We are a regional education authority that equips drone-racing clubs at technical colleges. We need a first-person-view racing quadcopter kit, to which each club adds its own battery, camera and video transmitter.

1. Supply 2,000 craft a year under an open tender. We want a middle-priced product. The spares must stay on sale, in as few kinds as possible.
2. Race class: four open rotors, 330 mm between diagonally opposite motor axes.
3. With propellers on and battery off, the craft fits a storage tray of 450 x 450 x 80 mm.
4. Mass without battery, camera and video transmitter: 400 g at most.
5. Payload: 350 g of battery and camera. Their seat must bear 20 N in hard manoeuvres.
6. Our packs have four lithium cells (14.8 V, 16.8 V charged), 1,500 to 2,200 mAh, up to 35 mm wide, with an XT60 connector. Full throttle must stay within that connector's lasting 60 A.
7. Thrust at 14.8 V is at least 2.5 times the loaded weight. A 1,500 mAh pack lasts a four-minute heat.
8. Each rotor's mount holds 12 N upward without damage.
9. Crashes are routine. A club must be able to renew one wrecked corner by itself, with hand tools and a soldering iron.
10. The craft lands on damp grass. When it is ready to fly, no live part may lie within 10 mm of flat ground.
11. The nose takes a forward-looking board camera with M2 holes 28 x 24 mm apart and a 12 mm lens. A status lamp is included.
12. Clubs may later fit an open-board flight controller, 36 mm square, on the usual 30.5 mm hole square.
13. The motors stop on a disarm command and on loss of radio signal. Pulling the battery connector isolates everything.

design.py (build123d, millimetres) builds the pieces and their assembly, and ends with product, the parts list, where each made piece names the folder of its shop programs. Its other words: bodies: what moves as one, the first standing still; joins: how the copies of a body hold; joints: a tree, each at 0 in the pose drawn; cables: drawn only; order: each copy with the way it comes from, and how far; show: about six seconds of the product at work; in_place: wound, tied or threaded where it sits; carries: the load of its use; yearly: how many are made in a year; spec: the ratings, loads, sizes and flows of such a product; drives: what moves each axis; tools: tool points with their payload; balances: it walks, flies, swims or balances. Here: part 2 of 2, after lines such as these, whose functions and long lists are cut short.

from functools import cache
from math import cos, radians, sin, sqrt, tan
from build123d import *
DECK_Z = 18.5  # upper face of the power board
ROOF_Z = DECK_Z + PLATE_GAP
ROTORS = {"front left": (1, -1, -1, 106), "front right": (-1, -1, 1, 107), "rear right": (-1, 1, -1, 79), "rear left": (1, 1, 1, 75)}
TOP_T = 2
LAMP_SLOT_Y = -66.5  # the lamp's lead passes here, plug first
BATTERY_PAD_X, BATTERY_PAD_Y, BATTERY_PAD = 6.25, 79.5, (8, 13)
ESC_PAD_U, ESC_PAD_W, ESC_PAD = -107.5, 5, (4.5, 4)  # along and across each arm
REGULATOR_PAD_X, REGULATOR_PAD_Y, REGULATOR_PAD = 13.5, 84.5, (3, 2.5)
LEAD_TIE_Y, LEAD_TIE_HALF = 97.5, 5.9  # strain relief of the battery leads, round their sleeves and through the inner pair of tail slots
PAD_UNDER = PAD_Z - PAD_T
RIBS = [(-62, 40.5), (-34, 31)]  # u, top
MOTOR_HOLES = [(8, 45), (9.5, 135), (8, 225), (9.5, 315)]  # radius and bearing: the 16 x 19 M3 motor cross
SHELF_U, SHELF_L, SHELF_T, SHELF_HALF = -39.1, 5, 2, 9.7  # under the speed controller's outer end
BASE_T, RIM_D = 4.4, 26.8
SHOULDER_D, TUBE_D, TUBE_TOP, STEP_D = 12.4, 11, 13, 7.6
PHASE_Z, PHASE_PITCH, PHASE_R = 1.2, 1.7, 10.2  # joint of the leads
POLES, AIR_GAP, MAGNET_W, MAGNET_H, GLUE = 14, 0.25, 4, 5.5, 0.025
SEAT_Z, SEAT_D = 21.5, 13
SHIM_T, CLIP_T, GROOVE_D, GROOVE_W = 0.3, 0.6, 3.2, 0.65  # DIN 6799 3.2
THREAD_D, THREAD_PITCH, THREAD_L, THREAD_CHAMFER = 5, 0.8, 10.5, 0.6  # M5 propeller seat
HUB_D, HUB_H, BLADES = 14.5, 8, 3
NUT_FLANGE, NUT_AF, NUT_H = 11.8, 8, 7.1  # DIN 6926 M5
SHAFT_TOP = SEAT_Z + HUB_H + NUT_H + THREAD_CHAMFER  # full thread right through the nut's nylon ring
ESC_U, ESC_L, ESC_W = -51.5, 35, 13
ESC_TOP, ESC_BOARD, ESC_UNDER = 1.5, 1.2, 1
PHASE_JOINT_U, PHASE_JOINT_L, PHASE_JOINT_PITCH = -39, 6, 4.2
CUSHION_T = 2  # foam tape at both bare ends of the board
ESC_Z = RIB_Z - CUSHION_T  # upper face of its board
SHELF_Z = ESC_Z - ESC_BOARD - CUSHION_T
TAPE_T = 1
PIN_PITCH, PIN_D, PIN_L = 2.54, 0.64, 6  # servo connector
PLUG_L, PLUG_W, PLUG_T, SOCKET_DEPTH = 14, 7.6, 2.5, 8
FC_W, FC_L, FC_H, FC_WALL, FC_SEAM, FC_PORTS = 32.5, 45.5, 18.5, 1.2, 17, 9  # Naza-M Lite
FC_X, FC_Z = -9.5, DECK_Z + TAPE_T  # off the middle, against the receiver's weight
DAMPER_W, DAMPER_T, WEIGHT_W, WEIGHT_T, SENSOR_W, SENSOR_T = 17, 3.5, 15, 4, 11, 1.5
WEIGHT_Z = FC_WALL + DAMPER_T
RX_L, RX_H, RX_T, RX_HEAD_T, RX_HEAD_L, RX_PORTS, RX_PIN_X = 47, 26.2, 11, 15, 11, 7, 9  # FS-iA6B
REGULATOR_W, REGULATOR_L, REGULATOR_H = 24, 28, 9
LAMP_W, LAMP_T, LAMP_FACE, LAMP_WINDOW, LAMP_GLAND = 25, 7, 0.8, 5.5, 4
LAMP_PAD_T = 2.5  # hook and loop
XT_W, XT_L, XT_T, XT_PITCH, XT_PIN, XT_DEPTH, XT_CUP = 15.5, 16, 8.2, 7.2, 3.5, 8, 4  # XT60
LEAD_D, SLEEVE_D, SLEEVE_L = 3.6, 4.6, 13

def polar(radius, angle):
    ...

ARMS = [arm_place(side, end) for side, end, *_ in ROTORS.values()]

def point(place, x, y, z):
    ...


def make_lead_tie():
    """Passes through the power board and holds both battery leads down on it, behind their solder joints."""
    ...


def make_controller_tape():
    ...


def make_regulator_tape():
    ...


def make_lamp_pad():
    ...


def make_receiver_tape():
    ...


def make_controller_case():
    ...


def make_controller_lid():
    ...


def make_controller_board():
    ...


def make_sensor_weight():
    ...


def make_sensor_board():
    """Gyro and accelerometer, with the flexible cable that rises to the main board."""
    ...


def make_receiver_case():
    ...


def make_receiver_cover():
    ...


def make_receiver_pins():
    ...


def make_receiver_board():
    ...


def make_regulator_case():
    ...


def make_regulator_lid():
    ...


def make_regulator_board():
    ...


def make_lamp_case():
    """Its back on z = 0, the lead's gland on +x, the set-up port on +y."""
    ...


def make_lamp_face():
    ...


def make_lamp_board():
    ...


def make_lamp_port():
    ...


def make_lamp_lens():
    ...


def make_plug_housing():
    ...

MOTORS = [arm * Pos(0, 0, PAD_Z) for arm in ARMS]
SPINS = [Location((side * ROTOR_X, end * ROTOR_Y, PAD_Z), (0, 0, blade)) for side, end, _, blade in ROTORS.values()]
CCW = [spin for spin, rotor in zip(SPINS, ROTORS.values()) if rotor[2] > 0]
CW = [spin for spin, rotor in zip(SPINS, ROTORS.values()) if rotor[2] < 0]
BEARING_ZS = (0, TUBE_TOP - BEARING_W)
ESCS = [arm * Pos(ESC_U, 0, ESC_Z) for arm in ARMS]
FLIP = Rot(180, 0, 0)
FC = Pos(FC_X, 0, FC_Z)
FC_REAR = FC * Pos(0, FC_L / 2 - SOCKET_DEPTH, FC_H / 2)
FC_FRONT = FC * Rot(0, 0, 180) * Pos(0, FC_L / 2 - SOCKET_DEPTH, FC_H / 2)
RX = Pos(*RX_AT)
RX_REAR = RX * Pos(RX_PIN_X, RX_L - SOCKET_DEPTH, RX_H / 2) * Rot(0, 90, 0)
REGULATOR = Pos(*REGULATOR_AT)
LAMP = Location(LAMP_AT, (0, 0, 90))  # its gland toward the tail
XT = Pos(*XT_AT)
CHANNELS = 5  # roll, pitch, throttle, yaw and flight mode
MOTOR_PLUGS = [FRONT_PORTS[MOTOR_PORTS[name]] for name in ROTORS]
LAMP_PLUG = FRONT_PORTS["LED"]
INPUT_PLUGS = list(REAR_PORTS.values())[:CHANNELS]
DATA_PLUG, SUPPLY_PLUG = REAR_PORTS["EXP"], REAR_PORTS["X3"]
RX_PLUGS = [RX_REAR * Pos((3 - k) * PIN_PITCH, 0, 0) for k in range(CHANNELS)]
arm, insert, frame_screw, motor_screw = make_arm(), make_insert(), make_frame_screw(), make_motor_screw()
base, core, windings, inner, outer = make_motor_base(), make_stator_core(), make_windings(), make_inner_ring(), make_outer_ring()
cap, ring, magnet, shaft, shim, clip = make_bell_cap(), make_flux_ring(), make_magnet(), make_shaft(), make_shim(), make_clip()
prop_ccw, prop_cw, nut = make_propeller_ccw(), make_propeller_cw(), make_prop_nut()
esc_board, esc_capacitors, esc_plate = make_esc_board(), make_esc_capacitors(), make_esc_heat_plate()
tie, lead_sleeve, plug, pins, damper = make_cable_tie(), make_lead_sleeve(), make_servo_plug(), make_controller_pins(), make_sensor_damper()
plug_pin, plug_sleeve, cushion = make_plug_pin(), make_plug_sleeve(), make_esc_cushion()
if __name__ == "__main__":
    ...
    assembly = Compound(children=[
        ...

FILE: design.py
        *[place * Pos(*polar(*hole), PAD_UNDER) * FLIP * motor_screw for place in ARMS for hole in MOTOR_HOLES],  # Motor screw
        *[place * base for place in MOTORS],  # Motor base
        *[place * core for place in MOTORS],  # Stator core
        *[place * windings for place in MOTORS],  # Stator windings
        *[place * Pos(-13, 0, PHASE_Z) * lead_sleeve for place in MOTORS],  # Lead sleeve
        *[place * Pos(0, 0, z) * outer for place in MOTORS for z in BEARING_ZS],  # Bearing outer ring
        *[place * Pos(0, 0, z) * inner for place in SPINS for z in BEARING_ZS],  # Bearing inner ring
        *[place * cap for place in SPINS],  # Bell cap
        *[place * ring for place in SPINS],  # Flux ring
        *[place * Rot(0, 0, 360 * k / POLES) * magnet for place in SPINS for k in range(POLES)],  # Magnet
        *[place * shaft for place in CCW],  # Right-hand shaft
        *[place * shaft for place in CW],  # Left-hand shaft
        *[place * Pos(0, 0, -SHIM_T) * shim for place in SPINS],  # Shim
        *[place * Pos(0, 0, -SHIM_T - CLIP_T) * clip for place in SPINS],  # Shaft clip
        *[place * Pos(0, 0, SEAT_Z) * prop_ccw for place in CCW],  # Propeller CCW
        *[place * Pos(0, 0, SEAT_Z) * prop_cw for place in CW],  # Propeller CW
        *[place * Pos(0, 0, SEAT_Z + HUB_H) * nut for place in CCW],  # Right-hand nut
        *[place * Pos(0, 0, SEAT_Z + HUB_H) * nut for place in CW],  # Left-hand nut
        *[place * esc_board for place in ESCS],  # ESC board
        *[place * esc_capacitors for place in ESCS],  # ESC capacitors
        *[place * esc_plate for place in ESCS],  # ESC heat plate
        *[place * Pos(RIBS[0][0], 0, 0) * tie for place in ARMS],  # Cable tie
        *[place * Pos(u, 0, z) * cushion for place in ARMS for u, z in ((RIBS[0][0], ESC_Z), (SHELF_U, SHELF_Z))],  # ESC cushion
        Pos(0, LEAD_TIE_Y, DECK_Z) * make_lead_tie(),  # Lead tie-1
        FC * Pos(0, 0, -TAPE_T) * make_controller_tape(),  # Controller tape-1
        FC * make_controller_case(),  # Controller case-1
        FC * make_controller_lid(),  # Controller lid-1
        *[place * pins for place in (FC_FRONT, FC_REAR)],  # Controller pins
        FC * make_controller_board(),  # Controller board-1
        *[FC * Pos(0, 0, z) * damper for z in (FC_WALL, WEIGHT_Z + WEIGHT_T)],  # Sensor damper
        FC * Pos(0, 0, WEIGHT_Z) * make_sensor_weight(),  # Sensor weight-1
        FC * Pos(0, 0, WEIGHT_Z) * make_sensor_board(),  # Sensor board-1
        RX * Pos(RX_T / 2, RX_L / 2, -TAPE_T) * make_receiver_tape(),  # Receiver tape-1
        RX * make_receiver_case(),  # Receiver case-1
        RX * make_receiver_cover(),  # Receiver cover-1
        RX * make_receiver_board(),  # Receiver board-1
        RX_REAR * make_receiver_pins(),  # Receiver pins-1
        REGULATOR * Pos(0, 0, -TAPE_T) * make_regulator_tape(),  # Regulator tape-1
        LAMP * Pos(0, 0, -LAMP_PAD_T) * make_lamp_pad(),  # Lamp pad-1
        REGULATOR * make_regulator_case(),  # Regulator case-1
        REGULATOR * make_regulator_lid(),  # Regulator lid-1
        REGULATOR * make_regulator_board(),  # Regulator board-1
        LAMP * make_lamp_case(),  # Lamp case-1
        LAMP * make_lamp_face(),  # Lamp face-1
        LAMP * make_lamp_board(),  # Lamp board-1
        LAMP * make_lamp_port(),  # Lamp port-1
        LAMP * make_lamp_lens(),  # Lamp lens-1
        *[place * plug for place in (*MOTOR_PLUGS, LAMP_PLUG, *INPUT_PLUGS, DATA_PLUG, SUPPLY_PLUG, *RX_PLUGS)],  # Servo plug
        XT * make_plug_housing(),  # Battery plug-1
        *[XT * Pos(s * XT_PITCH / 2, 0, 0) * plug_pin for s in (1, -1)],  # Battery plug pin
        XT * Pos(XT_PITCH / 2, 0, 0) * plug_sleeve,  # Red sleeve-1
        XT * Pos(-XT_PITCH / 2, 0, 0) * plug_sleeve,  # Black sleeve-1
    ])


# ---------------------------------------------------------------- wiring
def way(place, at, heading):
    """A point of a cable and its heading there, given in the coordinates of a place."""
    start, ahead = point(place, *at), point(place, *(a + h for a, h in zip(at, heading)))
    return ["frame", list(start), [round(b - a, 3) for a, b in zip(start, ahead)]]


def cable(d, colour, *through):
    return {"d": d, "finish": f"{colour} rubber", "through": list(through)}


WORLD = Location()
RED, BLACK, WHITE, ORANGE, BROWN, GREY = "#d42a22", "#151515", "#eeeeee", "#ee8420", "#5e2c1a", "#9a9a9a"
SERVO_WIRES = ((1, ORANGE), (0, RED), (-1, BROWN))
ESC_MID = ESC_Z - ESC_BOARD / 2
X, Y, Z, BACK_X, BACK_Y, BACK_Z = (1, 0, 0), (0, 1, 0), (0, 0, 1), (-1, 0, 0), (0, -1, 0), (0, 0, -1)


def into_plug(place, pin):
    return way(place, (0, PLUG_L, pin * PIN_PITCH), BACK_Y)


def battery_leads():
    for s, colour in ((1, RED), (-1, BLACK)):
        yield cable(LEAD_D, colour, way(WORLD, (s * (BATTERY_PAD_X - LEAD_D / 2), BATTERY_PAD_Y - 3, DECK_Z + LEAD_D / 2), Y),
                    way(XT, (s * XT_PITCH / 2, -SLEEVE_L - 1, 0), Y), way(XT, (s * XT_PITCH / 2, -XT_CUP, 0), Y))


def arm_wires():
    root_end, phase_end = ESC_U - ESC_L / 2, PHASE_JOINT_U + PHASE_JOINT_L / 2
    for place, motor, plug, (side, end, *_) in zip(ARMS, MOTORS, MOTOR_PLUGS, ROTORS.values()):
        for s, colour in ((-1, RED), (1, BLACK)):  # 18 AWG supply
            yield cable(2, colour, way(place, (ESC_PAD_U, s * ESC_PAD_W, DECK_Z), Z), way(place, (-98, s * 2.6, 29.5), X),
                        way(place, (-83, s * 3.4, 28.5), (1, 0, -0.2)), way(place, (root_end, s * 4.5, ESC_MID), X))
        for k in (-1, 0, 1):  # 20 AWG phases
            yield cable(1.6, BLACK, way(place, (phase_end, k * PHASE_JOINT_PITCH, ESC_Z + 0.9), X), way(motor, (-22.5, k * PHASE_PITCH, PHASE_Z), X),
                        way(motor, (-PHASE_R, k * PHASE_PITCH, PHASE_Z), X))
        port = plug.position.X
        for s, colour in ((1, WHITE), (-1, BLACK)):  # throttle signal and its ground
            run = [way(place, (root_end, s * 0.8, ESC_MID), BACK_X), way(place, (-85, s * 0.7, 31), (-1, 0, 0.3)), way(place, (-103, s * 0.7, 34), (-1, 0, 0.1))]
            if end > 0:
                run += [way(WORLD, (side * 14.7, 48, 43 + s * 0.7), BACK_Y), way(WORLD, (port, -33, 43 + s * 0.7), BACK_Y), way(WORLD, (port, -42 + s * 1.2, 36 + s * 0.7), BACK_Z)]
            else:
                run += [way(WORLD, (port + 3 + side * 5, -56, 31 + s * 1.6), (-0.3 - side * 0.9, 1, -0.1))]
            yield cable(1.2, colour, *run, into_plug(plug, s))


def servo_leads():
    for k, (start, finish) in enumerate(zip(RX_PLUGS, INPUT_PLUGS)):
        z = 26 + 2.6 * k
        for pin, colour in SERVO_WIRES:
            yield cable(1.1, colour, way(start, (0, PLUG_L, pin * PIN_PITCH), Y), way(WORLD, (34.5 + pin * 1.2 - k % 2 * 2, 46, z), (0.05, 1, 0.1)),
                        way(WORLD, (24.5, 56 + pin * 1.2 - k % 2 * 2, z + 2), BACK_X), way(WORLD, (FC_X + 15 - k * 2.2, 44, 31 + k * 0.9 + pin * 1.6), (-0.7, -1, -0.1)), into_plug(finish, pin))


def regulator_leads():
    rear, z = REGULATOR_L / 2, REGULATOR_H / 2
    for s, colour in ((1, RED), (-1, BLACK)):
        yield cable(1.4, colour, way(WORLD, (s * REGULATOR_PAD_X, REGULATOR_PAD_Y, DECK_Z), Z), way(REGULATOR, (s * (REGULATOR_W / 2 - 2), rear, z + 1.5), BACK_Y))
    for pin, colour in SERVO_WIRES:
        yield cable(1.1, colour, way(REGULATOR, (-3, rear, z + 1.5 + pin * 1.2), Y), way(WORLD, (-10, 92, 27 + pin * 1.2), BACK_X),
                    way(WORLD, (-18, 80, 27 + pin * 1.2), BACK_Y), way(WORLD, (-17, 48, 28 + pin * 1.2), BACK_Y), into_plug(SUPPLY_PLUG, pin))
    yield cable(2.4, BLACK, way(REGULATOR, (4, rear, z + 2.5), (0.5, 1, 0.2)), way(WORLD, (8.5, 85, 30), (0, 1, 0.25)), way(WORLD, (-3, 96.5, 33), (-1, 0, 0.1)),
                way(WORLD, (-14.5, 85, 34), BACK_Y), way(WORLD, (-19.7, 50, 32), (0, -1, -0.15)), into_plug(DATA_PLUG, 0))


def lamp_lead():
    """Drops through the top plate behind the lamp; its slack, not drawn, lets the plate be lifted before the plug comes out."""
    return cable(2.4, BLACK, way(LAMP, (LAMP_W / 2 + LAMP_GLAND, 0, LAMP_T / 2), X), way(WORLD, (0, LAMP_SLOT_Y, ROOF_Z + TOP_T / 2), (0, 0.47, -1)),
                 way(WORLD, (0, -52, 39), (0, 1, -0.45)), into_plug(LAMP_PLUG, 0))


def aerials():
    yield cable(1.2, GREY, way(RX, (4, 0, 24), BACK_Y), way(WORLD, (10, -47, 45), BACK_X), way(WORLD, (-18, -52, 43), (-1, -0.1, -0.3)), way(WORLD, (-35, -54, 33), (-1, 0.2, -0.3)))
    yield cable(3.4, GREY, way(WORLD, (-35, -54, 33), (-1, 0.2, -0.3)), way(WORLD, (-45, -52, 30), (-1, 0.2, -0.3)))
    yield cable(1.2, BLACK, way(RX, (4, 0, 8), BACK_Y), way(WORLD, (22, -42, 33), (-0.2, -1, 0.8)), way(WORLD, (18, -52, 47), (-0.3, -0.6, 1)))


# ---------------------------------------------------------------- product
def copies(name, first, count):
    return [f"{name}-{first + k}" for k in range(count)]


def of_rotor(name, k, count=1):
    return copies(name, k * count + 1, count)


def handed(k):
    """Shaft, propeller and nut of rotor k: an anticlockwise rotor has a right-hand thread, which its drag tightens."""
    hand, turn = ("Right-hand", "CCW") if list(ROTORS.values())[k][2] > 0 else ("Left-hand", "CW")
    return f"{hand} shaft-{k // 2 + 1}", f"Propeller {turn}-{k // 2 + 1}", f"{hand} nut-{k // 2 + 1}"


def put(names, side=None, travel=None):
    return {"put": names} if side is None else {"put": names, "from": [round(v, 4) for v in side], "travel": travel}


def unit(name, **parts):
    return {part.replace("_", " "): {"bought": name, "finish": finish, "grams": grams} for part, (finish, grams) in parts.items()}


ESC_PARTS = ("ESC board", "ESC capacitors", "ESC heat plate")
ESC_TILT = 12  # its outer end goes in between shelf and rib at this slant, then the inner end swings up


def motor_parts(k):
    return [handed(k)[0], *of_rotor("Magnet", k, POLES), *of_rotor("Bearing outer ring", k, 2), *of_rotor("Bearing inner ring", k, 2),
            *(f"{part}-{k + 1}" for part in ("Motor base", "Stator core", "Stator windings", "Bell cap", "Flux ring", "Shim", "Shaft clip"))]


def arm_steps(k):
    n, place, (inner, outer) = k + 1, ARMS[k], of_rotor("ESC cushion", k, 2)
    _, pivot, across = way(place, (SHELF_U - SHELF_L / 2, 0, SHELF_Z + CUSHION_T), BACK_Y)
    slide = way(place, (0, 0, 0), (-10 * cos(radians(ESC_TILT)), 0, -10 * sin(radians(ESC_TILT))))[2]
    return [
        {"group": f"motor {n}", "steps": [put(motor_parts(k)), put([f"Lead sleeve-{n}"], way(MOTORS[k], (0, 0, 0), BACK_X)[2], 10)]},
        {"group": f"arm {n}", "steps": [
            put([f"Arm-{n}"]), put(of_rotor("Insert", k, 2), Z, 8), put(of_rotor("Insert", k + 4, 2), BACK_Z, 8), put([f"@motor {n}"], Z, 15),
            put(of_rotor("Motor screw", k, 4), BACK_Z, 25), put([inner], BACK_Z, 15), put([outer], Z, 15),
            {"put": [f"{part}-{n}" for part in ESC_PARTS], "turn": {"at": pivot, "axis": across, "angle": ESC_TILT}, "path": [slide, [0, 0, -20]]},
            {"put": [f"Cable tie-{n}"], "in_place": "tied"}]}]


def arm_joins(k):
    n = k + 1
    return [*[[insert, f"Arm-{n}", "press"] for insert in of_rotor("Insert", k, 2) + of_rotor("Insert", k + 4, 2)],  # knurled and set hot
            *[[cushion, piece, "glue"] for cushion in of_rotor("ESC cushion", k, 2) for piece in (f"Arm-{n}", f"ESC board-{n}")],
            [f"Cable tie-{n}", f"Arm-{n}", "tie"], [f"Cable tie-{n}", f"ESC board-{n}", "tie"]]


SHAFT_THREAD = {"male": True, "d": THREAD_D, "pitch": THREAD_PITCH, "from": [0, 0, SHAFT_TOP], "to": [0, 0, SHAFT_TOP - THREAD_L]}
NUT_THREAD = {"male": False, "d": THREAD_D, "pitch": THREAD_PITCH, "from": [0, 0, 0], "to": [0, 0, NUT_H]}
BASE_THREADS = [{"male": False, "d": 3, "pitch": 0.5, "from": [*spot, 0], "to": [*spot, BASE_T]} for hole in MOTOR_HOLES for spot in [[round(v, 3) for v in polar(*hole)]]]
MOTOR = "brushless outrunner motor 2205, 12 slots, 14 poles, 1400 rpm/V, 0.2 ohm, 16.8 V, 12 A lasting, 18 A peak, M5 shaft, rotor balanced to G6.3"
FULL_VOLTS, TORQUE_PER_AMP = 16.8, 0.0068  # four charged cells; N m/A
RATED_TORQUE, PEAK_TORQUE, TOP_RPM = 0.083, 0.125, 19000  # N m
PROOF_THRUST = 12  # N on each arm: one and a half times its full thrust
CASE_BLACK, BOARD_GREEN, CASE_RED = "#161616 plastic", "#1d5c34 plastic", "#d8382c plastic"
FRONT_PLUGS, REAR_PLUGS, RECEIVER_PLUGS = copies("Servo plug", 1, 5), copies("Servo plug", 6, CHANNELS + 2), copies("Servo plug", CHANNELS + 8, CHANNELS)

product = {
    "name": "Enzo 330 quadcopter",
    "yearly": 2000,
    "pieces": {
        "Power board": {"folder": "power_board", "material": "FR4", "finish": "#1a1a1c plastic"},
        "Top plate": {"folder": "top_plate", "material": "FR4", "finish": "#4b494c plastic"},
        "Camera plate": {"folder": "camera_plate", "material": "FR4", "finish": "#29292b plastic"},
        "Arm": {"folder": "arm", "material": "PA6-GF30", "finish": "#1e1e20 plastic"},  # PA66-GF30
        "Propeller CCW": {"folder": "propeller_ccw", "material": "PC", "finish": "#918d72 clear plastic"},
        "Propeller CW": {"folder": "propeller_cw", "material": "PC", "finish": "#918d72 clear plastic"},
        "Insert": {"bought": "INSERT M3x4"},
        "Frame screw": {"bought": "ISO7380 M3x6", "finish": "blackened steel"},  # with medium threadlocker
        "Motor screw": {"bought": "ISO7380 M3x8", "finish": "blackened steel"},  # with medium threadlocker
        "Motor base": {"bought": MOTOR, "finish": "#c8233c anodised", "grams": 4.5, "threads": BASE_THREADS},
        "Right-hand shaft": {"bought": MOTOR, "finish": "stainless steel", "grams": 5.4, "threads": [SHAFT_THREAD]},
        "Left-hand shaft": {"bought": MOTOR, "finish": "stainless steel", "grams": 5.4, "threads": [{**SHAFT_THREAD, "left": True}]},
        **unit(MOTOR, Stator_core=("#3a4a44 paint", 5.6), Stator_windings=("copper", 4), Bell_cap=("#19191b anodised", 4), Flux_ring=("#222224 paint", 4.7), Magnet=("nickel", 0.3),
               Bearing_outer_ring=("steel", 1.1), Bearing_inner_ring=("steel", 0.4), Shim=("brass", 0.03), Shaft_clip=("blackened steel", 0.1)),
        "Right-hand nut": {"bought": "flanged nylon-insert nut DIN 6926 M5", "finish": "chrome", "grams": 1.8, "threads": [NUT_THREAD]},
        "Left-hand nut": {"bought": "flanged nylon-insert nut DIN 6926 M5 left-hand", "finish": "blackened steel", "grams": 1.8, "threads": [{**NUT_THREAD, "left": True}]},
        **unit("brushless speed controller 30 A, 7.4 to 16.8 V, conformally coated", ESC_board=(CASE_BLACK, 2.8), ESC_capacitors=("#c9a273 plastic", 0.5),
               ESC_heat_plate=("#a4a7ae paint", 0.8)),
        **unit("flight controller Naza-M Lite, 5 V 0.6 W", Controller_case=(CASE_BLACK, 4.2), Controller_lid=(CASE_RED, 3), Controller_pins=(CASE_BLACK, 3.2),
               Controller_board=(BOARD_GREEN, 3), Sensor_damper=("dark grey foam", 0.2), Sensor_weight=("brass", 5), Sensor_board=("#b9852c plastic", 0.5)),
        **unit("six-channel 2.4 GHz receiver FS-iA6B, 5 V 0.3 W", Receiver_case=(CASE_BLACK, 3), Receiver_cover=(CASE_BLACK, 3.5), Receiver_board=(BOARD_GREEN, 5), Receiver_pins=(CASE_BLACK, 2)),
        **unit("regulator module 7.2 to 26 V in, 5 V 3 A out", Regulator_case=(CASE_BLACK, 2), Regulator_lid=(CASE_BLACK, 1), Regulator_board=(BOARD_GREEN, 7)),
        **unit("status lamp module with USB port, 5 V 0.5 W, lead 150 mm", Lamp_case=(CASE_BLACK, 2.2), Lamp_face=("#e8483a plastic", 0.7), Lamp_board=(BOARD_GREEN, 2.5),
               Lamp_port=("nickel", 0.3), Lamp_lens=("#f2efe6 plastic", 0.2)),
        **unit("XT60 battery plug, male, 60 A", Battery_plug=("#f5c21d plastic", 1.4), Battery_plug_pin=("gold", 1.2)),
        "Servo plug": {"bought": "three-pin servo plug 2.54 mm", "finish": CASE_BLACK, "grams": 0.3},
        "Red sleeve": {"bought": "heat-shrink sleeve 4.8 mm, red", "finish": f"{RED} rubber", "material": "rubber", "grams": 0.15},
        "Black sleeve": {"bought": "heat-shrink sleeve 4.8 mm, black", "finish": f"{BLACK} rubber", "material": "rubber", "grams": 0.15},
        "Lead sleeve": {"bought": "heat-shrink sleeve 4 mm, black", "finish": "#2a2a2a rubber", "material": "rubber", "grams": 0.05},
        "Cable tie": {"bought": "nylon cable tie 2.5 x 100", "finish": CASE_BLACK, "material": "PA6", "grams": 0.2},
        "Lead tie": {"bought": "nylon cable tie 2.5 x 60", "finish": CASE_BLACK, "material": "PA6", "grams": 0.15},
        "ESC cushion": {"bought": "double-sided acrylic foam tape pad 5 x 12 x 2", "finish": "dark grey foam", "material": "foam", "grams": 0.08},
        "Controller tape": {"bought": "double-sided foam tape pad 25 x 40 x 1", "finish": "dark grey foam", "material": "foam", "grams": 0.5},
        "Receiver tape": {"bought": "double-sided foam tape pad 10 x 40 x 1", "finish": "dark grey foam", "material": "foam", "grams": 0.2},
        "Regulator tape": {"bought": "double-sided foam tape pad 20 x 20 x 1", "finish": "dark grey foam", "material": "foam", "grams": 0.2},
        "Lamp pad": {"bought": "self-adhesive hook-and-loop pad 20 x 20 x 2.5", "finish": "black fabric", "material": "fabric", "grams": 0.3},
    },
    "bodies": {"frame": ["Power board-1"],
               **{f"{name} rotor": [*handed(k), *of_rotor("Magnet", k, POLES), *of_rotor("Bearing inner ring", k, 2),
                                    *(f"{part}-{k + 1}" for part in ("Bell cap", "Flux ring", "Shim", "Shaft clip"))] for k, name in enumerate(ROTORS)}},
    "joins": [*(join for k in range(4) for join in arm_joins(k)), *(["Lead tie-1", piece, "tie"] for piece in ("Power board-1", "Red sleeve-1", "Black sleeve-1")),
              # self-adhesive pads; the one under the lamp peels apart
              *([pad, piece, "glue"] for pad, pieces in {"Controller tape-1": ("Power board-1", "Controller case-1"), "Receiver tape-1": ("Power board-1", "Receiver case-1", "Receiver cover-1"),
                                                        "Regulator tape-1": ("Power board-1", "Regulator case-1"), "Lamp pad-1": ("Top plate-1", "Lamp case-1")}.items() for piece in pieces),
              # the plugs push on and hold by their sprung contacts
              *([plug, pins, "press"] for pins, plugs in (("Controller pins-1", FRONT_PLUGS), ("Controller pins-2", REAR_PLUGS), ("Receiver pins-1", RECEIVER_PLUGS)) for plug in plugs),
              ["Red sleeve-1", "Battery plug pin-1", "crimp"], ["Black sleeve-1", "Battery plug pin-2", "crimp"]],  # shrunk on by heat
    "joints": [{"name": name, "type": "hinge", "on": "frame", "moves": f"{name} rotor", "at": list(point(spin, 0, 0, 0)), "axis": [0, 0, 1]} for name, spin in zip(ROTORS, SPINS)],
    # The propeller asks 0.12 N m and lifts 10 N at 21,000 rpm, both by the square of its speed; motor, controller and leads have 0.22 ohm.
    # Full throttle on a charged pack that doesn't sag: 19,000 rpm, 0.098 N m, 14.8 A, 8.2 N, 44 W lost in the winding.
    # At 14.8 V it is within the lasting rating: 17,000 rpm, 0.079 N m, 12 A, 6.6 N. On three cells it gives 4 N, twice its share of the loaded craft.
    "drives": [{"joint": name, "by": [f"Stator core-{k + 1}", f"Magnet-{k * POLES + 1}"], "rated": RATED_TORQUE, "peak": PEAK_TORQUE, "speed": TOP_RPM * 6} for k, name in enumerate(ROTORS)],
    "tools": [{"on": "Top plate-1", "at": [0, 0, ROOF_Z + TOP_T], "payload_kg": 0.35}],  # battery and camera
    "carries": [{"on": ["Top plate-1"], "newtons": 20}],  # the same at full thrust, with a reserve
    "balances": True,
    # Battery rail, 14.8 V (16.8 charged): the pilot's four-cell pack, XT60, two 14 AWG leads tied down behind their solder pads, the power board's two planes.
    # It carries 8 A in a loaded hover, 48 A at full throttle and 59 A at full throttle on a charged pack, within the plug's lasting 60 A.
    # The motors reach their 18 A peak only for the moment in which a rotor speeds up; the board is laid out for that on all four at once.
    # Like all craft of its kind it has no fuse; the flight controller watches the pack's voltage through the regulator.
    # Each motor: three 20 AWG phase leads from its own 30 A speed controller, which has an 18 AWG pair from the power board
    # and a white throttle wire with its ground from the flight controller's ports M1 to M4. No encoders or brakes: back EMF commutates.
    # 5 V rail, 3 A: the regulator, fed by a pair from the power board, reaches the flight controller by a servo lead and reports by a black data lead.
    # Gyro, accelerometer and barometer are inside the flight controller. The receiver takes 5 V and gives five channels by five servo leads.
    # The lamp takes 5 V and data by its black lead. Stop: disarming cuts the drives, as does the failsafe; pulling the XT60 isolates them.
    "cables": [*battery_leads(), *arm_wires(), *servo_leads(), *regulator_leads(), lamp_lead(), *aerials()],
    # The battery leads are soldered first: to the plug, where they are sleeved, then to the bare board on a hot plate, the plug clear of it; the other wires as the pieces that they join go in.
    # Each joint is then sealed with silicone lacquer. The propellers go on last, after the motors' sense has been checked.
    "order": [
        *(step for k in range(4) for step in arm_steps(k)),
        put(["Power board-1"]),
        put(["Battery plug-1", *copies("Battery plug pin", 1, 2)], Y, 20),
        put(["Red sleeve-1", "Black sleeve-1"], way(XT, (0, 0, 0), BACK_Y)[2], 10),
        {"put": ["Lead tie-1"], "in_place": "tied"},
        *(step for k in range(4) for step in (put([f"@arm {k + 1}"], Z, 20), put(of_rotor("Frame screw", k + 4, 2), BACK_Z, 12))),
        put(["Controller tape-1", "Receiver tape-1", "Regulator tape-1"], Z, 40),
        put(["Controller case-1", "Controller lid-1", "Controller board-1", "Sensor weight-1", "Sensor board-1", *copies("Controller pins", 1, 2), *copies("Sensor damper", 1, 2)], Z, 40),
        put(["Receiver case-1", "Receiver cover-1", "Receiver board-1", "Receiver pins-1"], Z, 40),
        *(put([plug], BACK_Y, 10) for plug in FRONT_PLUGS[:4]),
        *(put([plug], Y, 10) for plug in REAR_PLUGS + RECEIVER_PLUGS),
        put(["Regulator case-1", "Regulator lid-1", "Regulator board-1"], Z, 40),
        put(["Camera plate-1"], Z, 10),
        put(FRONT_PLUGS[4:], BACK_Y, 10),  # the lamp's, already passed through the top plate
        put(["Top plate-1"], Z, 15),
        put(copies("Frame screw", 1, 8), Z, 12),
        put(["Lamp pad-1"], Z, 15),
        put(["Lamp case-1", "Lamp face-1", "Lamp board-1", "Lamp port-1", "Lamp lens-1"], Z, 15),
        put([handed(k)[1] for k in range(4)], Z, 20),
        put([handed(k)[2] for k in range(4)], Z, 12),
    ],
    "show": [{"move": {name: rotor[2] * turns * 360 for (name, rotor), turns in zip(ROTORS.items(), run)}, "seconds": 1.5, "steady": True}
             for run in ((1, 1, 1, 1), (4, 4, 4, 4), (6, 6, 8, 8), (10, 8, 12, 10))],
    "spec": {"grams": 401, "volts": 14.8,
             "loads": [*({"on": f"Motor base-{k + 1}", "newtons": PROOF_THRUST, "way": [0, 0, 1], "at": list(point(spin, 0, 0, TUBE_TOP))} for k, spin in enumerate(SPINS)),
                       *({"joint": name, "newton_metres": PEAK_TORQUE} for name in ROTORS)]},
}
